**Background**
Rehabilitation clinics and home users need one chair for people who can't stand up unaided but can still take steps when held. The product is an electric wheelchair that raises its user to standing and then supports them in a harness while they walk with it. We expect to build 300 a year.

The maker is a mobility-equipment firm with machining, sheet-metal, welding and assembly shops. Outside suppliers do casting, moulding, rubber, upholstery, surface finishing and electronics.

**Goals**
- Carry a 150 kg user, seated or hanging in the harness.
- Drive at 5 km/h or more, climb a 1 in 12 ramp fully loaded, and cover 8 km on the level per charge.
- Raise the harness points by at least 250 mm in under 45 s, with the back staying upright throughout.
- Give the walking user at least 330 mm of clear width for the legs, with entry from the front.
- Recline the back by 30° for rest.
- Lower a raised user when the main supply fails.

**Constraints**
- Pass a 760 mm door opening, rolling straight; length at most 1,250 mm seated.
- Mass at most 80 kg, for loading over a van ramp.
- One footrest must take 1,000 N from a user who steps on it. Each armrest must take 735 N at its front end, from a user who pushes up.
- The harness comes with rings of 5 mm wire.
- Used indoors and on pavements, with splashes and light rain.
- Stability and braking to EN 12184.

The designer's answer:

Strength figures use a yield of 240 MPa for 6061-T6.

## What the brief asks of the machine

1. **Driving.** I take 70 kg for the chair, so 220 kg or 2,160 N rolls. A 1 in 12 ramp takes 180 N and rolling drag at 2% takes 43 N. On 260 mm wheels that is 223 × 0.13 / 2 = 14.5 N m per wheel.
2. **Lifting.** The user and about 20 kg of seat and back weigh 1,670 N.
3. **Sitting.** 1,470 N acts on the middle of the seat, or near its front edge as the user gets up.

## Leaving room to walk

4. **Two side frames, open in front.** The legs need the middle of the chair, so everything that carries load goes to the sides or behind. A two-stage telescopic column behind the seat is the obvious alternative. With 300 mm of travel and as much overlap it is about 600 mm high when closed, so from 100 mm above the floor it reaches 700. The reclined back passes only 560 mm above the floor 90 mm behind its hinge, so the two collide. I choose a swinging arm on each side.
5. **Frame.** Each side is a triangle of 20 mm thick aluminium bars between milled end plates, 460 mm from its partner. Welding would soften the 6061-T6 and pull the pivots out of line. The joints are therefore screwed, most with two dowels. One dowel sits in a round hole and the other in a short slot, so pitch errors don't stop a joint from closing.
6. **Front bar.** A 20 mm bar joins the frames under the footplates. It drops 5 mm into J-shaped slots and is held by two star knobs, so it lifts out when the user steps in.

## Lifting without tipping the back

7. **Arms.** They are 443 mm long and swing from 16° below level to 23° above: 443 × (sin 16° + sin 23°) = 295 mm of lift, with only 35 mm of fore-and-aft travel on the way.
8. **Levelling.** The carrier, which holds seat and back, must not turn with the arms. Each hollow arm hides two steel links, 28 mm above and below its pivots. The seated user twists the carrier by about 280 N m a side. Over links 54 mm apart that is 5.2 kN each; a single link beside the arm's pivot would see twice that. An 18 × 10 mm link buckles at 15.8 kN, against about 8 kN with the user on the front edge.
9. **Actuators.** One central actuator would stand between the legs, so there are two, outside the frames. Raised, each pushes 1,670 × cos 23° / sin 32° / 2 = 1.45 kN. A 5.4 N m gear motor on a Tr16x2 screw gives about 4 kN at a friction of 0.12. At 160 rpm it moves 5.3 mm/s, so the 191 mm stroke takes 36 s. The fine thread locks itself.

## A seat that folds away

10. **Seat links.** The seat hinges on the carrier, and a link from each frame holds its nose. As the carrier rises, the links swing the seat down behind the legs. A rest pad under the nose would be simpler, but the nose moves down as soon as the lift starts.
11. **The price is force.** The links pull only 48 mm from the hinge: 1,470 × 220 / 48 / 2 = 3.4 kN each, and 6.2 kN with the user near the front edge, 405 mm from the hinge. This thrust also pushes the carrier up, so a seated user pulls on the actuators, by up to 3 kN each. Their screws therefore have a thrust bearing on both sides of a web. The plates at both ends of the arms, which hold overhung pins, and the seat rails are 7075-T6.

## Holding the user

12. **Hooks.** Two 12 mm plates reach over the user, each with three T slots. Their 5.5 mm necks pass a 5 mm ring, and rubber keepers shut them. The weakest section lies under the rear slot. With half the user's weight in the front slot it sees 735 × 0.105 = 77 N m, or 55 MPa; all of it on one hook gives 110 MPa.
13. **Recline.** A bought 3.5 kN actuator turns the back by 35°. Reclined, half the user's mass 0.3 m up the back gives about 160 N m, or 1.3 kN at a lever of 128 mm.
14. **Armrests.** They are slotted 12 mm plates on a ledge. With 735 N at the tip, leaning 15° outward, bending in both directions adds up to about 160 MPa beside the slot.
15. **Footplates.** They are moulded in glass-filled nylon with crossed ribs against twist. A rib of each rests on the front bar, and they fold up sideways.

## Driving, power and cables

16. **Drives.** Bought 250 W gear motors give 19 N m at 125 rpm. They lie inboard at the axle, behind the folded seat, and their spring brakes close when power is lost. Solid tyres can't go flat. The casters turn 60 mm out from the frames; at 40 mm, two that swing inward at once would leave only 300 mm for the legs. Behind each wheel, a 75 mm anti-tip roller sits on a stem through the motor block. It touches the floor at a tilt of 11°, so it passes the foot of any ramp up to 1 in 5. With the whole 2,160 N on both rollers, 1,080 × 0.14 = 151 N m puts 139 MPa on each stem. The rollers hang 36 mm up. On the way down a higher kerb they would hold the drive wheels off the ground, so the handbook allows steps of 30 mm at most. Whether that will do on pavements is open: I have yet to ask the buyer, and higher kerbs need stems that swing up.
17. **Supply.** A 24 V, 12 Ah pack sits on a sealed box behind the carrier. A 1 Ah reserve inside it feeds the lift board while a button is held. Even at 10 A, 36 s uses 0.1 Ah.
18. **Control.** Encoders keep both lift screws level. The chair lifts only with the back upright and reclines only when seated.
19. **Cables.** Those to the recline actuator and the right armrest run through the hollow arms past the pivots. Each lift lead loops round its actuator's foot pin, which gives it slack for the swing.

## Making 300 a year

- Frame plates, blocks and arm ends: milled from block. Windows take the screw heads; in most joints a hole behind each screw admits a straight key.
- Bars and tubes: sawn from stock, then drilled and tapped in jigs.
- Posts, seat rails, seat links, hooks and armrests: laser-cut blanks, milled to size.
- Wheel rims: sand cast. Caster forks: investment cast through a solid boss that feeds both shoulders.
- Pins: turned from heat-treated 42CrMo4.
- Anti-tip rollers: turned from acetal rod.
- Box: two folded sheets. Footplates, caster hubs and actuator shells: injection moulded.
- Bought: drives, lift motors, lead screws, recline actuator, controller, joystick, battery, bearings, bushes, tyres.

## Assembly and service

1. Build the side frames, actuators, arms, seat, back and box aside.
2. Join the sides with the rear crossmember and the front bar; fit wheels and casters.
3. Fit the arms with their links, then the carrier, seat and back.
4. Pin the actuators; fit armrests, box and cushions. The battery plug goes in last.

The battery slides off its dock, the box lid comes off with four screws, and each armrest pad comes off from below, the right one after the joystick's bracket.

## Check against the brief

- **150 kg user:** the stresses above are below yield. Of the aluminium pieces, the seat rails see the highest stress, an estimated 218 MPa with the user on the front edge; to be tested. In 6061-T6 their margin would be only 240 / 218 = 1.1, so they are 7075-T6, whose yield of 460 MPa gives 460 / 218 = 2.1.
- **5 km/h:** met, 125 rpm × 0.817 m = 6.1 km/h.
- **1 in 12 ramp:** met, 14.5 of 19 N m.
- **8 km per charge:** to be tested. Rolling takes 43 N × 8 km = 96 Wh of the pack's 288.
- **250 mm lift in 45 s, back upright:** met, 295 mm in 36 s.
- **330 mm for the legs:** met, with 374 mm between the folded footplates. If both casters swing inward at once, they leave about 340 mm near the floor.
- **Front entry:** met with the bar out; the frames are then tied only behind.
- **30° recline:** met, 35°.
- **Lowering without the main supply:** met with a helper at the button, on 0.1 Ah of the reserve's 1 Ah. Missed if an actuator itself fails: a helper must then free the harness, and the user could fall. Each lift screw needs a hand crank; how it bypasses a jammed motor has to be worked out.
- **760 mm door:** met, 686 mm over the hub caps and 705 mm over the casters.
- **1,250 mm length:** met, 1,231 mm from the footplates to the anti-tip rollers.
- **80 kg:** met on paper. The budget is 60 kg, but the pieces as sized come to an estimated 70 kg; to be weighed.
- **Footrest, 1,000 N:** to be tested; I expect its corner to dip about 2 mm.
- **Armrest, 735 N:** the plate holds. The root of the ledge works hardest, at an estimated 170 MPa; to be tested. One armrest pulls the recline actuator with 735 × 362 / 103 = 2.6 kN. Pushing up on both makes it 5.2 kN, over the rated 3.5 kN: missed. The back needs a forward stop on the carrier, which isn't in the model yet.
- **5 mm rings:** met, through 5.5 mm necks.
- **Splashes:** the box and lift actuators have gaskets; to be tested.
- **EN 12184:** to be tested. Rearward stability with the back reclined is the first thing to try, with the anti-tip rollers in place.

The hand cranks and the back's forward stop are not in the model that follows. They hold up its release, because a user could fall.

design.py (build123d, millimetres) builds the pieces and their assembly, and ends with product, the parts list, where each made piece names the folder of its shop programs. Its other words: bodies: what moves as one, the first standing still; joins: how the copies of a body hold; joints: a tree, each at 0 in the pose drawn; stops: copies that meet at the end of a range; loops: pins that close a linkage; couples: gears, screws, belts and cables; rolls: how it runs on the floor; cables: drawn only; order: each copy with the way it comes from, and how far; show: about six seconds of the product at work; along: threaded on before the wire is fixed; carries: the load of its use; yearly: how many are made in a year; spec: the ratings, loads, sizes and flows of such a product; drives: what moves each axis; tools: tool points with their payload; unit: two parts of one bought reducer or screw. Part 1 of 5:

FILE: design.py
"""Standing and walking-assist power wheelchair. x runs rearward from the rear axle, y to the chair's right, z up."""

import functools
import math

from build123d import *


LEFT, RIGHT = SIDES = (-1, 1)
PLAY, FLOAT = 0.1, 0.3  # end play between machined faces; where sheet, tube or a sawn length takes part
EDGE, SMALL_EDGE, BAR_R = 1, 0.8, 1.5  # chamfers on milled plates; edge radius of flat bar
LEAD = 0.5  # lead-in of seats and pins
DRAFT = 1.5
TIGHT, FIRM, SNUG = 0.02, 0.04, 0.08  # interference of a bearing or a dowel in an undersize hole; of a ground pin in an H7 hole; of a bearing in bored plastic
GLUE_GAP = 0.1
STRETCH = 0.975  # a tyre's bore over its rim
PITCH = {2: 0.4, 3: 0.5, 4: 0.7, 5: 0.8, 6: 1, 8: 1.25, 10: 1.5, 12: 1.75}
CORE = {2: 1.6, 3: 2.5, 4: 3.3, 5: 4.2, 6: 5, 8: 6.8, 10: 8.5}  # tapping drills
CLEAR = {3: 3.4, 4: 4.5, 5: 5.5, 6: 6.6, 8: 9}
CAP_HEAD, CAP_KEY = {2: 3.8, 4: 7, 5: 8.5, 6: 10, 8: 13}, {2: 1.5, 4: 3, 5: 4, 6: 5, 8: 6}
BUTTON_HEAD = {3: 5.7, 4: 7.6, 5: 9.5, 6: 10.5, 8: 14}
KEY = {3: 2, 4: 2.5, 5: 3, 6: 4, 8: 5, 10: 6}
ACCESS = {5: 5.5, 6: 8, 8: 8}  # holes through which a straight key reaches a cap screw
SUNK_HEAD = 2.24  # ISO 10642 head over thread diameter
LINK_PIN_D, LEVEL_PIN_D = 16, 16  # the pins of the seat links and of the levelling links
CLIP_GROOVE, CLIP_T, CLIP_SLOT, CLIP_EDGE = 15.2, 1, 1.1, 1.3  # DIN 471 circlip 16 x 1 and its groove
DOWEL, BIG_DOWEL, DOWEL_EDGE = (5, 12), (6, 20), 5.5  # ISO 2338 pins that lie half in each piece; from a bar's edge
SLOT_PLAY, SLOT_TRAVEL = 0.04, 0.25  # the second dowel of a pair slips into a slot: its room across and along the pair's line
THRUST_WASHER, THRUST_T = {12: 24, 16: 30}, 1.5  # composite thrust washers by their pins
GASKET, GASKET_GAP = (5, 1.5), 1  # sponge tape, and the gap that squeezes it by a third


def along(origin, angle, s, w=0):
    """The point s along and w to the left of a line through origin."""
    a = math.radians(angle)
    return (origin[0] + s * math.cos(a) - w * math.sin(a), origin[1] + s * math.sin(a) + w * math.cos(a))


def less(p, q):
    return (p[0] - q[0], p[1] - q[1])


def heading(p, q):
    return math.degrees(math.atan2(q[1] - p[1], q[0] - p[0]))


ORIGIN = (0, 0)

# Side frames; places are (x, z)
FRAME_IN, FRAME_T = 230, 20
FRAME_Y, FRAME_OUT, FACE = FRAME_IN + FRAME_T / 2, FRAME_IN + FRAME_T, FRAME_T / 2
LEG_FOOT, LEG_ANGLE, LEG_LEN, LEG_W = (-781, 259), 43, 232, 50
LEG_SLOTS, LEG_SLOT = (67, 165), (49, 14)
BEAM_HEAD, BEAM_ANGLE, BEAM_LEN, BEAM_W = (-462, 453), -36, 460, 55
TIE_FRONT, TIE_REAR, TIE_Z, TIE_W = -640, -364, 260, 50
END_SCREWS, END_WALL, WINDOW_W = (-12, 12), 12, {6: 17, 8: 20}  # M6 and M8 screws into the ends of legs and beams, seated in windows
LEG_WINDOWS, BEAM_WINDOWS = (48, 42), (52, 42)  # their lengths at each bar's front and rear end
WINDOW_R = 3.5
CORNER_ON_LEG, CORNER_ON_BEAM, CORNER_WALL = (46, 100), (202, 264), 8
CORNER_SCREWS = [(a, b) for a in (-8, 8) for b in (-5, 5)]
LEG_HEAD, BEAM_FOOT = along(LEG_FOOT, LEG_ANGLE, LEG_LEN), along(BEAM_HEAD, BEAM_ANGLE, BEAM_LEN)
FRONT_X, FRONT_LOW, FRONT_TOP = -935, 191, 304
FRONT_BAR, FRONT_BAR_D, BAR_SLOT, BAR_DROP = (-921, 212), 20, 7, 5
APEX_R = 42
COVER_AT, COVER_SIZE, COVER_R, COVER_T = (-589, 495), (126, 44), 12, 2
COVER_SCREWS = [(a, b) for a in (-47, 47) for b in (-16, 16)]
CHANNEL_X, CHANNEL_W, CHANNEL_DEPTH, CABLE_SLOT = 72, 11, 10, (16, 10)  # the cables' way into the arms
CABLE_IN, CABLE_OUT = (140, -9), (47, 12)  # where the cables pass the front and the rear pivot, and which way their slots point
CABLE_CLIP, CLIP_WALL, BEAM_CLIPS, TIE_CLIPS = (14, FRAME_T, 9), 1, (132, 322), (-420, -490)
BRACKET_S, BRACKET_W, BRACKET_T, BRACKET_SCREWS = 428, 60, 12, ((378, 16), (410, 16))
BRACKET_DOWELS, MEMBER_DOWELS = ((444, -21), (444, 21)), ((-13, 0), (13, 0))  # they keep the frame from racking
DECK_W, MEMBER = 123, (36, 26)  # the control box's floor over the beam's middle; the crossmember's section
MEMBER_SCREWS = [(a, b) for a in (-11, 11) for b in (-7, 7)]

# Rear drives
AXLE, TYRE_D, TYRE_W, WHEEL_Y = (0, 130), 260, 64, 305
RIM_D, RIM_SEAT_D, RIM_FACE, RIM_BACK, RIM_WEB, RIM_WALL = 186, 172, 33, -28, 23, 5
HUB_D, HUB_SEAT, CAP_D, SHAFT_D, SHAFT_KEY, KEYWAY = 42, 14, 52, 17, 5, 2.3  # 17 mm shaft with a DIN 6885 key 5 x 5
SPOKES, SPOKE_W, SPOKE_RECESS, RIM_STOCK, RIM_LEAN = 3, 38, 27, 1.5, 1.1
RING_BORE, RING_T, RING_PCD = 116, 3, 154  # the ring that keeps the tyre on
RING_SCREWS = [along(ORIGIN, 180 + 360 * k / SPOKES, RING_PCD / 2) for k in range(SPOKES)]
CAP_BEVEL, CAP_LIP, CAP_SKIRT = 3, 1, RIM_FACE + 1 - HUB_SEAT
CAP_HOLLOW = [(CAP_D / 2 - 3.5, -CAP_SKIRT), (CAP_D / 2 - 3.5, -1.5), (CAP_D / 2 - 6.5, 1.5)]
O_RING, CAP_GROOVE, CAP_GROOVE_Z = (48, 2), (48.8, 2.7), -6  # the O-ring that keeps the cap in, squeezed by a fifth
BLOCK_T, BLOCK_R, MOTOR_PILOT, MOTOR_PCD, MOTOR_CLOCK = 30, 52, 50, 76, -54
MOTOR_SCREWS = [along(ORIGIN, MOTOR_CLOCK + 90 * k, MOTOR_PCD / 2) for k in range(4)]
STUB_Z, STUB_D, STUB_WALL, STUB_FRONT, STUB_REAR, STUB_PIN = 74, 24, 4, -79, 204, -60
TIP_AXLE, TIP_ROLLER_D, TIP_PIN = (190, STUB_Z), 75, (10, 40)  # the anti-tip rollers behind the wheels, high enough to pass the foot of a ramp

# Casters
CASTER_D, CASTER_W, CASTER_RIM_D, CASTER_HUB_W = 180, 48, 106, 44
CASTER_RIBS, CASTER_RIB_T, CASTER_WINDOW = (-38, 38), 2.4, (18, 40)  # a rib on each side of three windows, and their radii
STEM_X, CASTER_Y, TRAIL = -862, 310, 50  # far enough out to leave room for the legs when both casters swing inward
CASTER_AXLE = (STEM_X + TRAIL, CASTER_D / 2)
FORK_IN, FORK_OUT, FORK_ARCH, FORK_TOP, FORK_BOSS_D, FORK_STOCK = 56, 74, 90, 124, 40, 1
STEM_BEARING, WHEEL_BEARING, STEM_SPAN, STEM_COLLAR, STEM_LEN = (12, 28, 8), (8, 22, 7), 54, 6, 90  # 6001 and 608
FORK_SEAT = STEM_LEN - STEM_SPAN - STEM_COLLAR + 0.5  # the stem's shoulder ends short of the upper bearing's top, so that its nut clamps the stack
CASTER_BLOCK, CASTER_BLOCK_R, CASTER_SCREWS, REFLECTOR = (36, 72), 12, (20, 48), (28, 0.5)
CASTER_DOWEL, CASTER_DOWELS = (8, 20), (8, 64)  # they set the stem upright and take a kerb's blow
CASTER_BLOCK_Z = CASTER_AXLE[1] + FORK_TOP + STEM_COLLAR

# Footplates
FOOT_HINGE, FOOT_TILT, FOOT_OFF, FOOT_BOLT, FOOT_DOWEL = (-914, 252), 9, 14, -14, 3
FOOT_X, FOOT_W, FOOT_LOW, FOOT_TOP, FOOT_WALL = (-86, 59), 204, -26, -6, 3
FOOT_RIB, FOOT_ROOT, FOOT_CELL = 2, 14, 58  # crossed ribs, which keep the plate from twisting, and the cross rib that ties them to the knuckles
KNUCKLE_R, KNUCKLE_L, KNUCKLE_BLEND, HINGE_W, FOOT_PIN = 11, 80, 6, 24, 8
FOOT_WASHER, FOOT_GAP = (8.2, 16, 2), 1.7  # a rubber washer each side of the hinge, squeezed 15%, holds the folded plate with about 0.6 N m
KEEL = along(ORIGIN, FOOT_TILT, *less(FRONT_BAR, FOOT_HINGE))  # the front bar under the plates, which a rib of each rests on

# Lift linkage
PIVOT, ARM_LEN, ARM_ANGLE, ARM_SWING = (-624, 483), 443, -16, 39
REAR_PIVOT = along(PIVOT, ARM_ANGLE, ARM_LEN)
ARM_H, ARM_T, ARM_WALL, DISC_T, DISC_D = 88, 25, 2, 4, 82
ARM_IN = FRAME_OUT + DISC_T + PLAY
ARM_END_T, TONGUE, TONGUE_SCREWS, CAP_SCREW = ARM_T - ARM_WALL, 40, (56, 74), -28
ARM_PIN_D, ARM_PIN_SEAT, ARM_PIN_WELL, PIN_HEAD = 16, 12, 4.5, 22
CRANK, LEVEL_T, LEVEL_W, LEVEL_EYE, LEVEL_BORE, LEVEL_FLOOR = 28, 10, 18, 26, LEVEL_PIN_D + 2, 4  # two levelling links inside each arm, over and under its pivots
LEVEL_OUT = ARM_IN + LEVEL_FLOOR + 0.2 + LEVEL_T
SENSE_R, SENSOR_D, SENSOR_L = 32, 6, 15  # a Hall switch in the left apex plate tells the raised posture
SENSOR = along(PIVOT, ARM_ANGLE + ARM_SWING, SENSE_R)
MAGNET_SEAT = (SENSE_R, 0)
HINGE, HINGE_PIN_D, HINGE_SEAT, HINGE_HEAD = (-190, 472), 18, 16, 26
CARRIER_BAR_AT, CARRIER_BAR, CARRIER_SCREWS, GUARD_T = (-130, 385), (30, 50), ((5, -16), (5, 16)), 6

# Lift actuators; x along the screw from the lower pin, y toward the motor
RAM_FOOT, RAM_ANGLE, RAM_LEN, RAM_Y = (-522, TIE_Z), 30, 430, 308
RAM_HEAD, TIE_HOLE = along(RAM_FOOT, RAM_ANGLE, RAM_LEN), (RAM_FOOT[0] - 26, 10)
RAISED = along(along(PIVOT, ARM_ANGLE + ARM_SWING, ARM_LEN), 0, *less(RAM_HEAD, REAR_PIVOT))
STROKE = round(math.dist(RAM_FOOT, RAISED) - RAM_LEN)
RAM_PIN_D, RAM_SPIGOT, RAM_SEAT, RAM_COLLAR = 16, 20, 14, 30
OUTER, OUTER_WALL, OUTER_R, OUTER_END = 44, 1.5, 2.5, 408
WIPER_SLEEVE, WIPER_FLANGE, LIP_H, LIP_GRIP = 8, 1.5, 4, 0.3  # the rubber lip is stretched over the inner tube by LIP_GRIP a side
INNER, INNER_WALL, INNER_R, INNER_END = 38, 2, 3, 416
SHELL_END, SHELL_Y, SHELL_H, SHELL_WALL = 166, (-46, 72), 27, 2.5
SHELL_SCREWS = [(-11, 57), (-25, 18), (-10.5, -35), (157, 54), (157, 28), (157, -37)]
SHELL_DENT = ((157, 33), (157, 49), 6)
SHELL_EYE, EYE_RING, SHELL_GASKET_W = 21, (25, 2), 3  # each eye hole has an O-ring, squeezed by a quarter against the gear case
SADDLE_X, SADDLE_T, SADDLE_JAW = 148, 1.6, (5, 8)  # a rib in each half grips the outer tube
SHELL_CABLE, SHELL_CABLE_Z, SLEEVE_NECK, DRAIN = (120, SHELL_Y[0]), -6.5, 9, (3, 2)  # the lead's way in; a notch at the lowest corner drains the shells and lets them breathe
GEAR_MODULE, GEAR_TEETH, GEAR_W, GEAR_HUB, GEAR_X = 1, 44, 10, 22, 30  # the teeth start at GEAR_X
SCREW_HUB, MOTOR_HUB, GEAR_KEY, KEYWAYS = 5, 10, (4, 12), (2.5, 1.8)  # hubs under the teeth; DIN 6885 key 4 x 4 and its depths
MOTOR_Y = GEAR_MODULE * GEAR_TEETH
CASE_W, CASE_TOP, CASE_BACK, LID_T, LID_SPIGOT = 46, 41, -36, 11, 14
CASE_SCREWS = [(22, -18), (22, 18), (-31, -15), (-31, 15)]
LID_TOP = CASE_TOP + LID_T
THRUST_BEARING, SCREW_D, SCREW_LEAD, SCREW_END, SCREW_COLLAR = (12, 26, 9), 16, 2, 312, (20, 2.5)  # 51101 and Tr16x2
WEB_X, WEB_T = CASE_TOP + THRUST_BEARING[2], 8  # the motor plate's web between both thrust bearings: the upper takes the push of a lift, the lower the pull of a seated user
SCREW_FOOT, SCREW_SHOULDER, CASE_FLOOR = 12.5, WEB_X + WEB_T + THRUST_BEARING[2], 22.5
NUT_X, NUT_FLANGE, NUT_L, NUT_RAMP, NUT_PIN, NUT_PINS = 72, 12, 22, (5, 3), 94, (-12.5, 12.5)
STOP_PIN = NUT_X + NUT_FLANGE + NUT_L + STROKE + 4  # a pin across the screw stops the nut 2 mm past its stroke
RAM_MOTOR_D, RAM_MOTOR_L, RAM_MOTOR_PCD, RAM_MOTOR_BOSS = 42, 98, 32, 25
RAM_MOTOR_SCREWS = [along(ORIGIN, 45 + 90 * k, RAM_MOTOR_PCD / 2) for k in range(4)]
TUBE_SCREWS, ROLLER_X = (LID_TOP + 7, (-13, 13)), NUT_X + NUT_RAMP[0]
SWITCH, SWITCH_FOOT, SWITCH_HOLES, LEVER_HINGE = (19.8, 10.2, 6.4), 2.9, (-4.75, 4.75), (8.6, 7.6)  # a subminiature microswitch, from the middle of its holes
ROLLER, ROLLER_D = (-7.2, 11.9), 4.8  # pressed to 14.3 over the holes; it stands at 16.8 when free, switches at 14.8 and bottoms at 13.96
SWITCH_BLOCK_FOOT, SWITCH_BLOCK_ARM = (10, 36, 3), (41, 4, 16)
RAM_CAP_TOP, RAM_CAP_PLUG, RAM_CAP_PIN, RAM_CAP_PINS = 15, 20, INNER_END - 12, (-9, 9)
RAM_GROOVE, GROOVE_D, GROOVE_W, GROOVE_FROM_END = 5.5, 12, 4.4, 7  # a spring pin across this groove keeps the upper eye on its pin
KEEPER = GROOVE_D / 2 + 2.2

# Seat; its frame runs from the hinge, x rearward along the rails
SEAT_TILT, RAIL_IN, RAIL_T, RAIL_H, RAIL_LEN = 2.5, 194, 16, 32, 445
RAIL_BARS, RAIL_SLOTS, SEAT_BAR = (-107, -219, -331), ((-59, 62), (-163, 78), (-275, 78)), (12, 26)  # the nose, where the link's pull comes in, has no slot
RAIL_LUG, LUG_S, LUG_H, LUG_SCREWS = (-415, -56), 51, 45, (-28, 28)
LINK_ROOT = along(BEAM_HEAD, BEAM_ANGLE, LUG_S, BEAM_W / 2 + LUG_H)
LINK_TIP = along(HINGE, -SEAT_TILT, *RAIL_LUG)
LINK_LEN, LINK_GAP, LINK_T, LINK_W = math.dist(LINK_ROOT, LINK_TIP), 2, 16, 32
LINK_OUT = FRAME_IN - LINK_GAP
LINK_WASHER = (6.6, 22, 2)  # ISO 7094; it holds the link's side pull on the flange of the bush
PAN_T, PAN_SCREWS, PAN_R, SEAT_X, SEAT_CUSHION = 3, (-150, 150), 14, -220, (480, 420, 34)
SEAT_TAPE, SEAT_TAPES = (300, 50, 2.5), (-140, 140)  # hook-and-loop under the cushion

# Back; its frame runs from the hinge, y up the posts
BACK_TILT, POST_IN, POST_T, POST_W = 10.5, 216.5, 12, 36
POST_OUT = POST_IN + POST_T
POST_BARS, BACK_BAR_D, HOOK_BOLTS = (104, 358), 16, ((27, 517), (57, 541))
POST_SLOTS, SLOT_W = ((29, 78), (120, 174), (239, 303), (393, 474)), 12
RECLINE_BAR, RECLINE_BAR_W, RECLINE_TURN = (18, 328), 30, 38
RECLINE_DOWELS = [(s, s) for s in (-9.5, 9.5)]  # in each end of the bar, beside its M8 screw; they take the actuator's pull and twist
END_PLATE, END_PLATE_T, END_PLATE_SCREWS = (42, 33), 3, (-16.5, 16.5)
CLEVIS_PIN, CLEVIS_W, CLEVIS_H, CLEVIS_GAP, CLEVIS_DEPTH, CLEVIS_SCREWS = 28, 39.8, 26, 18.6, 25, (-13.5, 13.5)
RECLINE_BAR_AT = along(HINGE, -BACK_TILT, *RECLINE_BAR)
RECLINE_FOOT = (CARRIER_BAR_AT[0] + CARRIER_BAR[0] / 2 + CLEVIS_PIN, CARRIER_BAR_AT[1] + 10)
RECLINE_HEAD = along(RECLINE_BAR_AT, RECLINE_TURN - 90, RECLINE_BAR_W / 2 + CLEVIS_PIN)
HOOK_AT, HOOK_LEAN, HOOK_SLOT_X, HOOK_SLOTS = along(HINGE, -BACK_TILT, *HOOK_BOLTS[1]), 3.5, 7, ((40, 104), (140, 205))
HOOK_NOTCHES = ((-173, 285, -3), (-123, 282, -7), (-73, 273, -13))
NOTCH, NOTCH_NECK, NOTCH_RISE, KEEPER_T = (20, 9), 5.5, 15, 10  # for harness rings of 5 mm wire
BACK_CUSHION, BACK_CUSHION_Y, HEAD_CUSHION, HEAD_CUSHION_Y = (430, 410, 54), 282, (216, 400, 111), 96
CUSHION_R, CLOTH, ZIP_W, STRAP_T, STRAP_W, BACK_STRAPS, HEAD_STRAPS = 8, 1, 24, 1.5, 42, (147, 276, 430), (68, 168)

# Armrests; their frame runs from the pivot, x rearward
REST_PIVOT, REST_TILT, REST_IN, REST_T, REST_FOLD, REST_PIN = (-4, 204), 6, 273, 12, 105, (12, 30)
REST_PIN_SEAT = REST_PIN[1] - FLOAT - REST_T - 1  # the pin's head draws the bush's flange, the beam and a thrust washer onto a disc spring
DISC_SPRING, SPRING_FREE, SPRING_GAP = (12.2, 25, 0.7), 1.6, 1.1  # DIN 2093 C, about 550 N in its gap; the beam meets the mount before the spring is flat
SPRING_WELL = SPRING_GAP + THRUST_T - FLOAT
REST_AT = along(HINGE, -BACK_TILT, *REST_PIVOT)
REST_LEN, REST_TOP, REST_LOW, REST_NOSE, REST_SLOTS, REST_SLOT = 400, 23, -22, -2, (-230, -117), (75, 20)
MOUNT_FRONT = -60  # the front end of the mount and of the ledge that the armrest lies on
MOUNT_SCREWS, PAD_NOSE_SCREW, PAD_SCREWS, STICK_SCREWS = (188, 220), -370, (-290, -173), (-388, -345)
PAD, PAD_X, PAD_Y, PAD_PLATE_T = (326, 54, 30), -242, 262, 3
STICK_Y, STICK_DROP, STICK_T, POD_X, POD_CABLE, KEYPAD_X = 270, 10, 6, -528, -518, -452
POD_SCREWS, KEYPAD_SCREWS = ((-540, -16), (-540, 16)), ((-452, -18), (-452, 18))
LEAD_PLUG, PLUG_DEPTH = (8, 20), 8  # keyed plugs that pass the cables' ways through the arms

# Control box; its frame lies on the crossmember, x down the slope
BOX_S, BOX_L, BOX_W, BOX_H, BOX_T = 447.5, 165, 440, 55, 2
BOX_RAIL, BOX_RAIL_X, LID_SCREWS, BOX_SCREWS = (10, 12), (-73, 73), (-190, 190), (-208, -60, 60, 208)
LAMP_Z, LAMP_SCREWS, LAMP_BOOT = 21, (-37, 37), 10
CONTROLLER, CONTROLLER_AT, CONTROLLER_SCREWS = (80, 140, 36), (32, -95), (-55, 55)
RESERVE, RESERVE_AT, RESERVE_SCREWS = (58, 108, 20), (-47, -122), (-45, 45)  # the pack that lowers the chair when the main supply fails
BUTTON_AT, BUTTON_D, BUTTON_THREAD, BUTTON_L = (25, 195), 16, 15, 33  # its button, under the box's right rear corner
BOARD, BOARD_AT, BOARD_T, BOARD_CORNER, BOARD_HOLE, STANDOFF = (120, 140), (0, 110), 1.6, 3, 3.2, 8
BOARD_SCREWS = [(a, b) for a in (-55, 55) for b in (-65, 65)]
SOCKETS = {"left lift": (-50, -46), "recline": (-50, -22.5), "left top": (-50, -6), "keypad": (-50, 9), "right lift": (-50, 46),
           "supply": (10, -60), "left lamp": (52, -45), "right lamp": (52, 45), "reserve": (24, 62), "button": (37, 62)}  # keyed plugs on the board
GROMMET_X, GROMMET_Y, GROMMET_D, BATTERY_GROMMET = 59, 200, 25, (-59, -45)  # the looms leave at the front, the wheel motors' leads at the rear; the plugs pass these holes
# A cable's diameter, its place in the loom's grommet, its y under the beam and its height beside the tie corner
LANES = {"lift": (6, (4.5, 4.5), FRAME_OUT - 4.2, -50), "hall": (3, (2.5, -6.5), FRAME_IN + 2.7, -30), "recline": (5, (-5.5, 2), FRAME_IN + 8, -36),
         "joystick": (4, (-5.5, 4.5), FRAME_IN + 6.4, -35), "keypad": (4, (-5.5, -2.5), FRAME_IN + 10.6, -40)}
LOOMS, POWER_LEAD = {LEFT: ("lift", "hall", "recline"), RIGHT: ("lift", "joystick", "keypad")}, 7
GROMMETS = [*[(GROMMET_X, side * GROMMET_Y) for side in SIDES], BATTERY_GROMMET]
BATTERY, BATTERY_X, DOCK, BATTERY_PLUG = (114, 270, 68), 19, (92, 220, 10), (24, 18, 8)
DOCK_RAIL, LOCK_BOLT = 180, (-22, -102)  # the pack slides onto a dovetail and its lock shoots a bolt into the dock
DOCK_SCREWS = [(a, b) for a in (-32, 32) for b in (-90, 90)]


# Sketches and cutters that many pieces share

def rounded(corners, origin=ORIGIN):
    """A polygon through (x, y) or (x, y, radius) corners."""
    with BuildSketch() as sketch:
        Polygon(*[less(c, origin) for c in corners], align=None)
        for c in corners:
            if len(c) > 2:
                fillet(sketch.vertices().sort_by_distance(less(c, origin))[0], c[2])
    return sketch.sketch


def slot(start, end, width):
    with BuildSketch() as sketch:
        with Locations(Location(((start[0] + end[0]) / 2, (start[1] + end[1]) / 2), heading(start, end))):
            SlotOverall(math.dist(start, end), width)
    return sketch.sketch


def plate(outline, thickness, edge=EDGE):
    """An outline extruded to both sides of XY, with chamfered rims."""
    with BuildPart() as part:
        extrude(outline, thickness / 2, both=True)
        if edge:
            rims = part.edges().filter_by(Plane.XY).group_by(Axis.Z)
            chamfer(rims[0] + rims[-1], edge)
    return part.part


def turned(profile):
    """A solid of revolution about Z through (radius, z) or (radius, z, corner radius) points."""
    with BuildPart() as part:
        revolve(Plane.XZ * rounded(profile), Axis.Z)
    return part.part


def bore(d, depth, lead=0):
    mouth = [(d / 2 + lead, 0), (d / 2, -lead)] if lead else [(d / 2, 0)]
    return turned([(0, 0), *mouth, (d / 2, -depth), (0, -depth)])


def tapped(m, depth):
    """A blind thread, with its core drilled three pitches deeper."""
    core, end = CORE[m] / 2, -depth - 3 * PITCH[m]
    return turned([(0, 0), (m / 2, 0), (m / 2, -depth), (core, -depth), (core, end), (0, end - 0.6 * core)])


def countersunk(m, depth):
    head, r = SUNK_HEAD * m / 2, CLEAR[m] / 2
    return turned([(0, 0), (head, 0), (r, r - head), (r, -depth), (0, -depth)])


def cut(cutter, *places):
    with Locations(*places):
        add(cutter, mode=Mode.SUBTRACT)


def spot(point, z=0, way=(0, 0, 1)):
    """A place whose Z points out of the work."""
    return Location(Plane(origin=(*point, z), z_dir=way))


def top(point, z):
    return spot(point, z)


def under(point, z):
    return spot(point, z, (0, 0, -1))


def edgewise(point, angle, z=0):
    return spot(point, z, (*along(ORIGIN, angle, 1), 0))


def handed(part, side, about=Plane.XY):
    """The left piece as built, or its mirror image."""
    if side == LEFT:
        return part
    with BuildPart() as other:
        add(part)
        mirror(about=about, mode=Mode.REPLACE)
    return other.part


def end_windows(end, angle, length, m=6):
    """The two windows that take the heads of the screws into a bar's end; angle points away from the bar."""
    h = WINDOW_W[m] / 2
    with BuildSketch() as sketch:
        with Locations(*[Location(along(end, angle, END_WALL, w), angle) for w in END_SCREWS]):
            add(rounded([(0, -h, WINDOW_R), (length, -h, h - 0.5), (length, h, h - 0.5), (0, h, WINDOW_R)]))
    return sketch.sketch


def end_seats(end, angle):
    return [edgewise(along(end, angle, END_WALL, w), angle) for w in END_SCREWS]


def corner_seats(middle, angle, back=0):
    """The four screws of a tie corner, about the middle of its joint face; angle points into the corner."""
    return [edgewise(along(middle, angle, back, a), angle, b) for a, b in CORNER_SCREWS]


def dowel_seats(middle, angle, width):
    """The two dowels of a butt joint, on its face; angle points out of the piece."""
    return [edgewise(along(middle, angle, 0, side * (width / 2 - DOWEL_EDGE)), angle) for side in SIDES]


def dowel_hole(dowel=DOWEL):
    return bore(dowel[0], dowel[1] / 2 + 0.5)


def dowel_pair(seats, dowel=DOWEL, through=None):
    """Cuts what slips onto two pressed dowels: a hole that locates, and a slot that points at it and takes the twist."""
    (first, second), depth = seats, through or dowel[1] / 2 + 0.5
    width, reach = dowel[0] + SLOT_PLAY, (dowel[0] + SLOT_PLAY + SLOT_TRAVEL) / 2
    cut(bore(dowel[0], depth), first)
    cut(plate(slot((-reach, 0), (reach, 0), width), depth, 0), Location(Plane(second.position, first.position - second.position, Plane(second).z_dir)) * Pos(Z=-depth / 2))


def key_ways(m, seats):
    """Cuts the access holes from the screws' seats out through the far side of their windows."""
    cut(bore(ACCESS[m], 200), *[seat * Pos(Z=200) for seat in seats])


def end_joint(end, angle, width, m=6):
    """Cuts what a plate has for a bar's end; angle points away from the bar."""
    cut(bore(CLEAR[m], END_WALL), *end_seats(end, angle))
    dowel_pair(dowel_seats(end, angle + 180, width))


def bar_end(x, angle, width, m=6):
    cut(tapped(m, 2.5 * m), *[edgewise((x, w), angle) for w in END_SCREWS])
    cut(dowel_hole(), *dowel_seats((x, 0), angle, width))


def flat_bar(length, width, thickness=FRAME_T):
    """A sawn length of round-edged flat bar from x = 0."""
    with BuildPart() as part:
        Box(length, width, thickness, align=(Align.MIN, Align.CENTER, Align.CENTER))
        fillet(part.edges().filter_by(Axis.X), BAR_R)
    return part.part


# Side frames. Plates lie in XY; on the left side +Z is their outer face.

FOOT_BOLT_AT, FOOT_DOWEL_AT = (along(FOOT_HINGE, -FOOT_TILT, 0, w) for w in (FOOT_BOLT, FOOT_DOWEL))
CASTER_BOLTS, CASTER_PINS = ([(STEM_X, CASTER_BLOCK_Z + h) for h in heights] for heights in (CASTER_SCREWS, CASTER_DOWELS))
WELL = 8.5  # depth of an M8 counterbore


def bar_slot():
    """The star knob's stud enters through a flared mouth and drops to the slot's floor."""
    x, h, floor = FRONT_BAR[0], BAR_SLOT / 2, FRONT_BAR[1] - 3
    sill, roof, throat = floor + BAR_DROP, floor + BAR_DROP + BAR_SLOT, FRONT_X + 4
    return rounded([(throat - 5, sill - 3.5), (throat, sill), (x - h, sill), (x - h, floor, h - 0.1), (x + h, floor, h - 0.1), (x + h, roof, h), (throat, roof), (throat - 5, roof + 3.5)], LEG_FOOT)


def make_front_plate(side):
    upper, lower = (along(LEG_FOOT, LEG_ANGLE, 0, w * LEG_W / 2) for w in (1, -1))
    heel = (lower[0] - (lower[1] - FRONT_LOW) / math.tan(math.radians(LEG_ANGLE)), FRONT_LOW)
    with BuildSketch() as outline:
        add(rounded([(FRONT_X, FRONT_LOW, 4), (*heel, 20), lower, upper, (-825, upper[1], 8), (-837, FRONT_TOP, 10), (FRONT_X, FRONT_TOP, 20)], LEG_FOOT))
        add(end_windows(ORIGIN, LEG_ANGLE + 180, LEG_WINDOWS[0]), mode=Mode.SUBTRACT)
        add(bar_slot(), mode=Mode.SUBTRACT)
    with BuildPart() as part:
        add(plate(outline.sketch, FRAME_T))
        end_joint(ORIGIN, LEG_ANGLE + 180, LEG_W)
        key_ways(6, end_seats(ORIGIN, LEG_ANGLE + 180))
        dowel_pair([top(less(p, LEG_FOOT), FACE) for p in CASTER_PINS], CASTER_DOWEL)
        for place in (top(less(FOOT_BOLT_AT, LEG_FOOT), FACE), *(under(less(p, LEG_FOOT), -FACE) for p in CASTER_BOLTS)):
            cut(bore(CLEAR[8], FRAME_T), place)
            cut(bore(14, WELL), place)
        cut(bore(5, 8), under(less(FOOT_DOWEL_AT, LEG_FOOT), -FACE))  # dowel that clocks the hinge block
    return handed(part.part, side)


def make_front_leg():
    corner = (sum(CORNER_ON_LEG) / 2, -LEG_W / 2)
    with BuildPart() as part:
        add(flat_bar(LEG_LEN, LEG_W))
        with BuildSketch():
            with Locations(*[(s, 0) for s in LEG_SLOTS]):
                SlotOverall(*LEG_SLOT)
        extrude(amount=FACE, both=True, mode=Mode.SUBTRACT)
        bar_end(0, 180, LEG_W)
        bar_end(LEG_LEN, 0, LEG_W)
        cut(tapped(5, 10), *corner_seats(corner, -90))
        cut(dowel_hole(), *dowel_seats(corner, -90, TIE_W))
    return part.part


def pivot_seats(place, way):
    """Cuts the seats of an arm pin and of two level pins into a plate's outer face, and the cables' slot."""
    (length, width), passage = CABLE_SLOT, along(ORIGIN, place, CRANK)
    cut(bore(ARM_PIN_D, ARM_PIN_SEAT, LEAD), top(ORIGIN, FACE))
    cut(bore(LEVEL_PIN_D, FRAME_T, LEAD), top((0, CRANK), FACE), top((0, -CRANK), FACE))
    cut(plate(slot(along(passage, way, -width / 2), along(passage, way, length - width / 2), width), FRAME_T, 0), Location())


def make_apex_plate(side):
    """Its windows are long enough for a ball-ended driver, which reaches each screw from the side at 20 degrees."""
    leg, beam = less(LEG_HEAD, PIVOT), less(BEAM_HEAD, PIVOT)
    leg_low, beam_low, beam_high = along(leg, LEG_ANGLE, 0, -LEG_W / 2), along(beam, BEAM_ANGLE, 0, -BEAM_W / 2), along(beam, BEAM_ANGLE, 0, BEAM_W / 2)
    chin = along(beam_low, BEAM_ANGLE - 90, (beam_low[1] - leg_low[1]) / math.cos(math.radians(BEAM_ANGLE)))
    brow = along(beam_high, BEAM_ANGLE, (APEX_R - beam_high[1]) / math.sin(math.radians(BEAM_ANGLE)))
    throat = along(leg, LEG_ANGLE, 0, LEG_W)
    cover, sensor, h = less(COVER_AT, PIVOT), less(SENSOR, PIVOT), CHANNEL_W / 2
    groove = rounded([(-20, 22.2), (-20, 13.4), (19, sensor[1] - h, 20), (CHANNEL_X - h, sensor[1] - h, 12), (CHANNEL_X - h, chin[1] - 5), (CHANNEL_X + h, chin[1] - 5),
                      (CHANNEL_X + h, CRANK + h, 14), (30, CRANK + h, 8), (9, 17.4, 8)])  # it dips under the upper level pin
    with BuildSketch() as outline:
        add(rounded([throat, leg_low, (*chin, 6), beam_high, (*brow, 70), (0, APEX_R)]))
        Circle(APEX_R)
        fillet(outline.vertices().sort_by_distance(along(leg, LEG_ANGLE, 0, 34))[0], 8)
        add(end_windows(leg, LEG_ANGLE, LEG_WINDOWS[1]), mode=Mode.SUBTRACT)
        add(end_windows(beam, BEAM_ANGLE + 180, BEAM_WINDOWS[0]), mode=Mode.SUBTRACT)
    with BuildPart() as part:
        add(plate(outline.sketch, FRAME_T))
        end_joint(leg, LEG_ANGLE, LEG_W)
        end_joint(beam, BEAM_ANGLE + 180, BEAM_W)
        with BuildSketch(Plane.XY.offset(-FACE)):
            with Locations(cover):
                RectangleRounded(COVER_SIZE[0] + 2 * FLOAT, COVER_SIZE[1] + 2 * FLOAT, COVER_R + FLOAT)
        extrude(amount=COVER_T, mode=Mode.SUBTRACT)
        extrude(Pos(Z=-FACE) * groove, CHANNEL_DEPTH, mode=Mode.SUBTRACT)
        if side == LEFT:
            cut(bore(SENSOR_D + GLUE_GAP, FRAME_T), top(sensor, FACE))
        pivot_seats(*CABLE_IN)
        cut(countersunk(8, FRAME_T), under(ORIGIN, COVER_T - FACE))
        cut(tapped(3, 8), *[under(along(cover, 0, *p), COVER_T - FACE) for p in COVER_SCREWS])
    return handed(part.part, side)


def make_apex_cover():
    with BuildPart() as part:
        with BuildSketch():
            RectangleRounded(*COVER_SIZE, COVER_R)
            with Locations(*COVER_SCREWS):
                Circle(CLEAR[3] / 2, mode=Mode.SUBTRACT)
        extrude(amount=COVER_T / 2, both=True)
    return part.part


def make_rear_beam():
    with BuildPart() as part:
        add(flat_bar(BEAM_LEN, BEAM_W))
        bar_end(0, 180, BEAM_W)
        bar_end(BEAM_LEN, 0, BEAM_W, 8)
        cut(tapped(5, 10), *corner_seats((sum(CORNER_ON_BEAM) / 2, -BEAM_W / 2), -90))
        cut(tapped(6, 12), *[edgewise((LUG_S + s, BEAM_W / 2), 90) for s in LUG_SCREWS])
        cut(dowel_hole(), edgewise((LUG_S, BEAM_W / 2), 90))
        cut(bore(6, FRAME_T), *[top(p, FACE) for p in BRACKET_SCREWS + BRACKET_DOWELS])
    return part.part


def make_tie_bar():
    length, pin = TIE_REAR - TIE_FRONT, (RAM_FOOT[0] - TIE_FRONT, 0)
    with BuildPart() as part:
        add(flat_bar(length, TIE_W))
        cut(tapped(5, 10), *corner_seats(ORIGIN, 180), *corner_seats((length, 0), 0))
        cut(dowel_hole(), *dowel_seats(ORIGIN, 180, TIE_W), *dowel_seats((length, 0), 0, TIE_W))
        cut(bore(RAM_SPIGOT, RAM_SEAT, LEAD), top(pin, FACE))
        cut(bore(CLEAR[8], FRAME_T), top(pin, FACE))
        cut(bore(TIE_HOLE[1], FRAME_T), top((TIE_HOLE[0] - TIE_FRONT, 0), FACE))
    return part.part


def tie_corner(x, start, angle, width, span, pinned):
    """The windowed corner between the tie bar's end at x and the underside of a slanting bar, to which it is pinned or not; its origin is the tie bar's end."""
    origin, inward = (x, TIE_Z), 180 if angle > 0 else 0
    middle = less(along(start, angle, sum(span) / 2, -width / 2), origin)
    seats = corner_seats(ORIGIN, inward, CORNER_WALL) + corner_seats(middle, angle - 90, CORNER_WALL)
    high, low = sorted((along(start, angle, s, -width / 2) for s in span), key=lambda p: -p[1])
    knee, heel = (along(p, angle - 90, (p[1] - z) / math.cos(math.radians(angle))) for p, z in ((high, TIE_Z + TIE_W / 2), (low, TIE_Z - TIE_W / 2)))
    ends = [(x, TIE_Z - TIE_W / 2), (x, TIE_Z + TIE_W / 2)]
    with BuildSketch() as window:
        add(rounded([*ends, (*knee, 20), high, low, (*heel, 16)], origin))
        offset(amount=-CORNER_WALL, kind=Kind.INTERSECTION)
        for p in (*ends, high, low):
            fillet(window.vertices().sort_by_distance(less(p, origin))[0], WINDOW_R)
    with BuildSketch() as outline:
        add(rounded([*ends, (*knee, 20), high, low, (*heel, 16)], origin))
        add(window.sketch, mode=Mode.SUBTRACT)
    with BuildPart() as part:
        add(plate(outline.sketch, FRAME_T))
        cut(bore(CLEAR[5], CORNER_WALL), *seats)
        key_ways(5, seats)
        dowel_pair(dowel_seats(ORIGIN, inward + 180, TIE_W))
        if pinned:
            dowel_pair(dowel_seats(middle, angle + 90, TIE_W))
    return part.part


def make_front_corner():
    return tie_corner(TIE_FRONT, LEG_FOOT, LEG_ANGLE, LEG_W, CORNER_ON_LEG, True)


def make_rear_corner():
    """The beam slides along it with its dowels into the apex plate and so closes the triangle."""
    return tie_corner(TIE_REAR, BEAM_HEAD, BEAM_ANGLE, BEAM_W, CORNER_ON_BEAM, False)


def make_motor_block():
    """Joins the beam's foot, the gearmotor and the anti-tip stub; the wheel hides most of it."""
    foot, stub = less(BEAM_FOOT, AXLE), STUB_Z - AXLE[1]
    high, low = (along(foot, BEAM_ANGLE, 0, w) for w in (36, -36))
    with BuildSketch() as outline:
        add(rounded([(*high, 3), (*low, 3), (-80, -8, 12), (-80, stub - 17, 4), (BLOCK_R, stub - 17, 42), (BLOCK_R, 20, 42)]))
        add(end_windows(foot, BEAM_ANGLE, BEAM_WINDOWS[1], 8), mode=Mode.SUBTRACT)
    with BuildPart() as part:
        add(plate(outline.sketch, BLOCK_T))
        end_joint(foot, BEAM_ANGLE, BEAM_W, 8)
        key_ways(8, end_seats(foot, BEAM_ANGLE))
        cut(bore(MOTOR_PILOT + 0.2, BLOCK_T), top(ORIGIN, BLOCK_T / 2))
        cut(bore(CLEAR[8], BLOCK_T), *[top(p, BLOCK_T / 2) for p in MOTOR_SCREWS])
        cut(bore(STUB_D + 0.2, 200), edgewise((-80, stub), 180))
        cut(bore(6, BLOCK_T), top((STUB_PIN, stub), BLOCK_T / 2))
    return part.part


def make_anti_tip_stub():
    """The stem of an anti-tip roller, which runs through the motor block."""
    with BuildPart() as part:
        with BuildSketch():
            Circle(STUB_D / 2)
            Circle(STUB_D / 2 - STUB_WALL, mode=Mode.SUBTRACT)
        extrude(amount=STUB_REAR - STUB_FRONT)
        for d, x in ((6, STUB_PIN), (TIP_PIN[0], TIP_AXLE[0])):
            cut(bore(d, STUB_D), spot((0, STUB_D / 2), x - STUB_FRONT, (0, 1, 0)))
    return part.part


def make_anti_tip_roller():
    """Turns on its pin's shoulder, between the stem and the pin's head."""
    return ring(TIP_PIN[0] + 0.2, TIP_ROLLER_D, TIP_PIN[1] - STUB_D - FLOAT, 2)


def make_tray_bracket():
    front, rear = -BRACKET_W / 2, BRACKET_W / 2
    with BuildSketch() as outline:
        add(rounded([(-62, 4, 4), (-20, 4, 10), (4, -BEAM_W / 2, 6), (rear, -BEAM_W / 2, 4), (rear, DECK_W, 4), (front, DECK_W, 4), (front, BEAM_W / 2, 6), (-62, BEAM_W / 2, 4)]))
        with Locations((0, 73)):
            Circle(8, mode=Mode.SUBTRACT)
    with BuildPart() as part:
        add(plate(outline.sketch, BRACKET_T))
        cut(bore(CLEAR[6], BRACKET_T), *[top((s - BRACKET_S, w), BRACKET_T / 2) for s, w in BRACKET_SCREWS])
        cut(bore(CLEAR[5], BRACKET_T), *[top((a, DECK_W - MEMBER[1] / 2 + b), BRACKET_T / 2) for a, b in MEMBER_SCREWS])
        dowel_pair([top((s - BRACKET_S, w), BRACKET_T / 2) for s, w in BRACKET_DOWELS], BIG_DOWEL, BRACKET_T)
        dowel_pair([top((a, DECK_W - MEMBER[1] / 2 + b), BRACKET_T / 2) for a, b in MEMBER_DOWELS], BIG_DOWEL, BRACKET_T)
    return part.part


def crossbar(section, length, m, depth, holes):
    """A bar along Z, centred, with the same tapped holes in both ends."""
    with BuildPart() as part:
        with BuildSketch():
            Rectangle(*section) if isinstance(section, tuple) else Circle(section / 2)
        extrude(amount=length / 2, both=True)
        cut(tapped(m, depth), *[place(p, z) for p in holes for place, z in ((top, length / 2), (under, -length / 2))])
    return part.part


def make_crossmember():
    end = FRAME_IN - BRACKET_T
    with BuildPart() as part:
        add(crossbar(MEMBER, 2 * end, 5, 15, MEMBER_SCREWS))
        cut(dowel_hole(BIG_DOWEL), *[place(p, z) for p in MEMBER_DOWELS for place, z in ((top, end), (under, -end))])
        cut(tapped(5, 12), *[edgewise((0, MEMBER[1] / 2), 90, z) for z in BOX_SCREWS])
    return part.part


def make_cable_clip():
    """Sticks under a beam or on a tie bar; its base is z = 0."""
    length, width, height = CABLE_CLIP
    with BuildPart() as part:
        with BuildSketch(Plane.YZ):
            with Locations((0, height / 2)):
                RectangleRounded(width, height, 2 * CLIP_WALL)
                RectangleRounded(width - 2 * CLIP_WALL, height - 2 * CLIP_WALL, CLIP_WALL, mode=Mode.SUBTRACT)
            with Locations((0, height)):
                Rectangle(1.5, height, mode=Mode.SUBTRACT)
        extrude(amount=length / 2, both=True)
    return part.part


def make_front_bar():
    return crossbar(FRONT_BAR_D, 2 * FRAME_IN, 6, 14, [ORIGIN])

# Rear wheels; +Z points outward

def make_rear_rim(raw=False):
    """raw: as cast, with stock on both faces."""
    slope, face = math.tan(math.radians(DRAFT)), RIM_FACE - RIM_WEB
    seat, inside, hub, cap = RIM_SEAT_D / 2, RIM_SEAT_D / 2 - RIM_WALL, HUB_D / 2, CAP_D / 2
    with BuildSketch() as windows:
        Circle(inside - 3.5)
        Circle(cap + 7, mode=Mode.SUBTRACT)
        with PolarLocations(RIM_D / 4, SPOKES, 180):
            Rectangle(RIM_D / 2, SPOKE_W, mode=Mode.SUBTRACT)
        fillet(windows.vertices(), 5)
    with BuildSketch() as recesses:
        with PolarLocations(57, SPOKES, 180):
            RectangleRounded(44, SPOKE_RECESS, 4)
    with BuildPart() as part:
        add(turned([(0, RIM_BACK), (hub - RIM_LEAN, RIM_BACK), (hub, HUB_SEAT - 6, 3), (cap + 5, HUB_SEAT - 6, 3), (cap + 5.5, RIM_WEB, 2), (inside - RIM_LEAN, RIM_WEB, 2),
                    (inside, RIM_BACK), (seat - RIM_LEAN, RIM_BACK), (seat, RIM_WEB), (RIM_D / 2, RIM_WEB), (RIM_D / 2 - face * slope, RIM_FACE, 2), (0, RIM_FACE)]))
        with BuildSketch(Plane.XY.offset(RIM_BACK)):  # bosses for the ring's screws
            with PolarLocations(RING_PCD / 2, SPOKES, 180):
                RectangleRounded(10, 10, 2)
        extrude(amount=RIM_WEB - RIM_BACK, taper=-1.2)
        if raw:
            for end in (part.faces().sort_by(Axis.Z)[-1], *part.faces().group_by(Axis.Z)[0]):
                extrude(end, RIM_STOCK, taper=DRAFT)
            for sketch in (windows, recesses):
                extrude(Pos(Z=RIM_FACE) * sketch.sketch, RIM_STOCK, taper=-DRAFT, mode=Mode.SUBTRACT)
        extrude(Pos(Z=RIM_FACE) * windows.sketch, -face, taper=DRAFT, mode=Mode.SUBTRACT)
        extrude(Pos(Z=RIM_FACE) * recesses.sketch, -5, taper=DRAFT, mode=Mode.SUBTRACT)
        if not raw:
            cut(bore(CAP_D, RIM_FACE - HUB_SEAT, EDGE), top(ORIGIN, RIM_FACE))
            cut(bore(SHAFT_D, HUB_SEAT - RIM_BACK, LEAD), under(ORIGIN, RIM_BACK))
            cut(tapped(5, 11), *[under(p, RIM_BACK) for p in RING_SCREWS])
            Box(SHAFT_D / 2 + KEYWAY, SHAFT_KEY, 2 * RIM_FACE, align=(Align.MIN, Align.CENTER, Align.CENTER), mode=Mode.SUBTRACT)
    return part.part


def make_tyre_ring():
    with BuildPart() as part:
        add(ring(RING_BORE, RIM_D, RING_T))
        cut(bore(CLEAR[5], RING_T), *[top(p, RING_T) for p in RING_SCREWS])
    return part.part


def make_hub_cap():
    """Its skirt slips to the floor of the hub's bore, where the O-ring keeps it; a screwdriver goes under its lip."""
    r, lip, (groove, width) = CAP_D / 2 - 0.1, CAP_D / 2 + CAP_LIP, CAP_GROOVE
    with BuildPart() as part:
        add(turned([(r - LEAD, -CAP_SKIRT), (r, 1 - CAP_SKIRT), (r, 0), (lip, 0), (lip, 4 - CAP_BEVEL), (lip - CAP_BEVEL, 4), (0, 4), (0, CAP_HOLLOW[-1][1]), *CAP_HOLLOW[::-1]]))
        cut(ring(groove, CAP_D, width), Pos(Z=CAP_GROOVE_Z - width / 2))
    return part.part


def tyre(outer, seat, width, wall_from, lean=0):
    """A solid tyre's body with two grooves round it; its outer flank starts at wall_from, past the rim's flange."""
    r, h = outer / 2, width / 2
    with BuildPart() as part:
        add(turned([(STRETCH * seat / 2 - lean, 4 - h), (seat / 2 + 8, 4 - h), (seat / 2 + 14, -h, 8), (r - 0.22 * h, -h, 0.72 * h), (r, -6), (r, 6), (r - 0.22 * h, h, 0.72 * h), (seat / 2 + 14, h, 8), *wall_from]))
        for z in (-4, 4):
            add(turned([(r - 2, z - 1), (r + 1, z - 1), (r + 1, z + 1), (r - 2, z + 1)]), mode=Mode.SUBTRACT)
    return part.part


def treaded(body, outer, width, count, sweep):
    """The tread's grooves run straight over both shoulders."""
    r, h = outer / 2, width / 2
    with BuildPart() as groove:
        extrude(Plane.XZ * rounded([(r - 3, 8), (r - 0.24 * h, 0.62 * h), (r - 0.45 * h, 0.86 * h), (r - 0.62 * h, h + 1), (r + 8, h + 1), (r + 8, 8)]), 1.2, both=True)
    slanted = Pos(X=r) * Rot(Z=sweep) * Pos(X=-r) * groove.part
    with BuildPart() as part:
        add(body)
        with PolarLocations(0, count):
            add([slanted, mirror(slanted, Plane.XY, mode=Mode.PRIVATE)], mode=Mode.SUBTRACT)
    return part.part


def make_rear_tyre():
    flange = [(RIM_D / 2 + 0.2, TYRE_W / 2 - 2), (RIM_D / 2 + 0.2, RIM_WEB), (STRETCH * RIM_SEAT_D / 2, RIM_WEB)]
    return treaded(tyre(TYRE_D, RIM_SEAT_D, TYRE_W, flange, RIM_LEAN), TYRE_D, TYRE_W, 44, 28)


def make_gearmotor_case():
    """Gearbox and finned motor; the mounting face is z = 0."""
    with BuildPart() as part:
        add(turned([(12, BLOCK_T - 2), (MOTOR_PILOT / 2, BLOCK_T - 2), (MOTOR_PILOT / 2, 0), (50, 0, 3), (50, -42, 4), (41, -42), (41, -124), (46, -124), (46, -132), (0, -132), (0, -30), (12, -30)]))
        with Locations((0, 0, -83)):
            with PolarLocations(43, 24):
                Box(6, 3, 82)
        cut(bore(8, 18), *[top(p, 0) for p in MOTOR_SCREWS])
    return part.part


def make_gearmotor_brake():
    return turned([(0, -132), (43, -132), (42, -168, 6), (0, -168)])


def make_brake_lever():
    with BuildPart() as part:
        extrude(Pos(Z=-150) * rounded([(-14, 39), (-14, 50, 3), (-7, 52), (-5, 96, 4), (5, 96, 4), (7, 52), (14, 50, 3), (14, 39)]), 5, both=True)
        add(make_gearmotor_brake(), mode=Mode.SUBTRACT)
    return part.part


WHEEL_Z = WHEEL_Y - FRAME_Y + BLOCK_T / 2  # the wheel's middle from the gearbox face


def make_gearmotor_shaft():
    shoulder, nut, r = WHEEL_Z + RIM_BACK, WHEEL_Z + HUB_SEAT - 1, SHAFT_D / 2 - 0.01
    with BuildPart() as part:
        add(turned([(0, -29.9), (11.95, -29.9), (11.95, shoulder), (r, shoulder), (r, nut - LEAD), (r - LEAD, nut), (6, nut), (6, nut + 19), (5, nut + 20), (0, nut + 20)]))
        with Locations((SHAFT_D / 2 - 0.5, 0, (shoulder + nut) / 2)):
            Box(SHAFT_KEY, SHAFT_KEY - 0.02, 32)
    return part.part


# Casters. The fork's origin is the axle; x trails, y is up.

def fork_gap():
    """The room between the fork's legs, and the well for the stem's head; the well stays under the boss, which is solid and feeds both shoulders."""
    with BuildPart() as part:
        extrude(Plane.YZ * rounded([(-60, -FORK_IN / 2), (FORK_ARCH, -FORK_IN / 2, 20), (FORK_ARCH, FORK_IN / 2, 20), (-60, FORK_IN / 2)]), 120, both=True)
        with Locations(edgewise((-TRAIL, FORK_TOP - FORK_SEAT), 90)):
            add(turned([(0, 0), (10.5, 0, 1), (11, -20), (0, -20)]))
    return part.part


def make_caster_fork(raw=False):
    """raw: as cast, with stock on the boss and no holes."""
    stem = edgewise((-TRAIL, FORK_TOP), 90)
    with BuildPart() as part:
        extrude(rounded([(-73, 99, 5), (-73, 72, 14), (-34, 48, 30), (-11, -17, 12), (19, -9, 12), (-3, 66, 40), (-27, 99, 5)]), FORK_OUT / 2, both=True)
        extrude(Plane.YZ * rounded([(-30, -FORK_OUT / 2), (99, -FORK_OUT / 2, 17), (99, FORK_OUT / 2, 17), (-30, FORK_OUT / 2)]), 100, both=True, mode=Mode.INTERSECT)
        with Locations(stem):
            add(turned([(0, 0), (FORK_BOSS_D / 2, 0, 2), (FORK_BOSS_D / 2, -28), (0, -28)]))
        add(fork_gap(), mode=Mode.SUBTRACT)
        for z in (-FORK_OUT / 2, FORK_OUT / 2):  # sunk panels in the legs
            extrude(Pos(Z=z) * rounded([(-66, 80, 3), (-28, 56, 3), (-9, 56, 3), (-24, 80, 3)]), 1.5, both=True, mode=Mode.SUBTRACT)
            extrude(Pos(Z=z) * rounded([(-25, 50, 3), (-9, 14, 3), (4, 16, 3), (-7, 50, 3)]), 1.5, both=True, mode=Mode.SUBTRACT)
        if raw:
            with Locations(stem):
                add(make_disc(FORK_BOSS_D - 4, FORK_STOCK))
        else:
            cut(bore(STEM_BEARING[0], FORK_SEAT), stem)
            cut(bore(8.2, FORK_OUT), top(ORIGIN, FORK_OUT / 2))
    return part.part


def make_caster_hub(raw=False):
    """raw: as moulded, with stock in the bearing seats. The axle's spacers keep both bearings on their shoulders."""
    r, h, seat, lean = CASTER_RIM_D / 2, CASTER_HUB_W / 2, (WHEEL_BEARING[1] - SNUG) / 2, 0.3
    floor = h - WHEEL_BEARING[2]
    ring = [(r - 3.4, 0), (r - 3.4 + lean, h - 2), (r - lean, h - 2), (r, 1.5), (r + 3, 1.5), (r + 3, 0)]
    bored = [(seat - 0.6, floor + 0.3), (seat - 0.5, h)] if raw else [(seat, floor), (seat, h - LEAD), (seat + LEAD, h)]
    boss = [(9, 0), (9 + lean, bored[0][1]), *bored, (seat + 2.4, h), (seat + 2.4 + lean, 0)]
    with BuildSketch() as window:
        add(rounded([(3 * CASTER_RIB_T / 2, 0), *[along((3 * CASTER_RIB_T / 2, 0), a, r) for a in CASTER_RIBS]]))
        Circle(CASTER_WINDOW[1], mode=Mode.INTERSECT)
        Circle(CASTER_WINDOW[0], mode=Mode.SUBTRACT)
        fillet(window.vertices().filter_by(lambda v: abs(v.Y) > 1), 3)
    with BuildPart() as part:
        add(turned(ring))
        add(turned(boss))
        with BuildSketch():
            Circle(r - 1)
            Circle(seat, mode=Mode.SUBTRACT)
            with PolarLocations(0, SPOKES, 180):
                add(window.sketch, mode=Mode.SUBTRACT)
        extrude(amount=1.5)
        with BuildSketch():
            for a in CASTER_RIBS:
                with PolarLocations((r + seat) / 2, SPOKES, 180 + a):
                    Rectangle(r - seat - 3, CASTER_RIB_T)
        extrude(amount=h - 6, taper=1)
        mirror(about=Plane.XY)
    return part.part


def make_caster_tyre():
    r, h = CASTER_RIM_D / 2, CASTER_W / 2
    with BuildPart() as part:
        add(tyre(CASTER_D, CASTER_RIM_D, CASTER_W, [(r + 8, h - 4), (STRETCH * r, h - 4)]))
        add(turned([(r - 3, -1.5), (STRETCH * (r + 3), -1.5), (STRETCH * (r + 3), 1.5), (r - 3, 1.5)]), mode=Mode.SUBTRACT)
    return treaded(part.part, CASTER_D, CASTER_W, 36, 0)


def ring(inside, outside, length, edge=0):
    with BuildPart() as part:
        with BuildSketch():
            Circle(outside / 2)
            Circle(inside / 2, mode=Mode.SUBTRACT)
        extrude(amount=length)
        if edge:
            chamfer(part.edges().filter_by(GeomType.CIRCLE).group_by(SortBy.RADIUS)[-1], edge)
    return part.part


def make_stem_spacer():
    return ring(12.2, 16, STEM_SPAN - 2 * STEM_BEARING[2])


def make_stem_collar():
    return ring(12.2, 16, STEM_COLLAR)


def make_hub_spacer():
    return ring(8.2, 12, CASTER_HUB_W - 2 * WHEEL_BEARING[2])


def make_axle_spacer():
    return ring(8.2, 12, (FORK_IN - CASTER_HUB_W) / 2)


def block_plan(grown=0):
    r, reach = CASTER_BLOCK[0] / 2 + grown, CASTER_Y - FRAME_OUT
    return rounded([(-r, reach), (-r, -r, CASTER_BLOCK_R + grown), (r, -r, CASTER_BLOCK_R + grown), (r, reach)])


def make_caster_block():
    """Stands on the stem's axis; +Y points to the frame. One bearing goes in from below, the other from above."""
    (_, outside, width), height = STEM_BEARING, CASTER_BLOCK[1]
    with BuildPart() as part:
        extrude(block_plan(), height)
        chamfer(part.faces().sort_by(Axis.Z)[-1].edges(), EDGE)
        cut(bore(outside - TIGHT, height - STEM_SPAN + width, LEAD), top(ORIGIN, height))
        cut(bore(outside - TIGHT, width, LEAD), under(ORIGIN, 0))
        cut(bore(23, height), under(ORIGIN, 0))
        cut(tapped(8, 16), *[edgewise((0, CASTER_Y - FRAME_OUT), 90, h) for h in CASTER_SCREWS])
        cut(dowel_hole(CASTER_DOWEL), *[edgewise((0, CASTER_Y - FRAME_OUT), 90, h) for h in CASTER_DOWELS])
    return part.part


def make_block_cap():
    """Lies flush in the block's top, over the stem's nut; its thin skirt is 0.2 mm over the bore."""
    r = STEM_BEARING[1] / 2 + PLAY
    return turned([(0, 0), (r, 0), (r, -6), (r - LEAD, -7), (r - 1.5, -7), (r - 1.5, -1.5), (0, -1.5)])


def make_reflector():
    """Tape round the front of the left block and its outer corner."""
    height, thickness = REFLECTOR
    with BuildSketch() as section:
        add(block_plan(thickness))
        add(block_plan(), mode=Mode.SUBTRACT)
        with Locations((-4, CASTER_Y - FRAME_OUT - 4)):
            Rectangle(CASTER_BLOCK[0], 3 * CASTER_BLOCK[0], align=(Align.MAX, Align.MAX), mode=Mode.INTERSECT)
    with BuildPart() as part:
        extrude(section.sketch, height / 2, both=True)
    return part.part


# Footplates. The origin lies on the hinge; x runs along it, +Y inward on the left plate.

def footplate_plan(inset=0):
    front, rear, inner, notch = FOOT_X[0] + inset, FOOT_X[1] - inset, FOOT_W - FOOT_OFF - inset, HINGE_W / 2 + FOOT_GAP - 0.4 + inset
    heel, root = inset - FOOT_OFF, KNUCKLE_R + 1 + inset
    return rounded([(front, heel, 8 - inset), (-notch, heel), (-notch, root), (notch, root), (notch, heel), (rear, heel, 8 - inset), (rear, inner - 40, 200), (rear - 12, inner, 14 - inset), (front + 8, inner, 14 - inset), (front, inner - 70, 400)])


def knuckles(inset=0):
    """Both knuckles, blended into the tread, with draft on their ends."""
    r, low, gap = KNUCKLE_R - inset, FOOT_TOP - FOOT_WALL - 1, FOOT_GAP - 0.15
    toe = r + KNUCKLE_BLEND + 1
    flank = [(r + 0.3, low)] if inset else [(toe, low), (toe, FOOT_TOP), (r + 0.2, FOOT_TOP, KNUCKLE_BLEND)]
    with BuildPart() as part:
        extrude(Plane.YZ * rounded([(-r - 0.3, low), *flank, (r - 0.1, r, r - 0.5), (0.1 - r, r, r - 0.5)]), KNUCKLE_L / 2, both=True)
        with BuildSketch(Plane.XY.offset(low)):
            with GridLocations((KNUCKLE_L + HINGE_W) / 2 + gap, 0, 2, 1):
                Rectangle((KNUCKLE_L - HINGE_W) / 2 - gap - 2 * inset, 4 * toe)
        extrude(amount=30, taper=1, mode=Mode.INTERSECT)
    return part.part
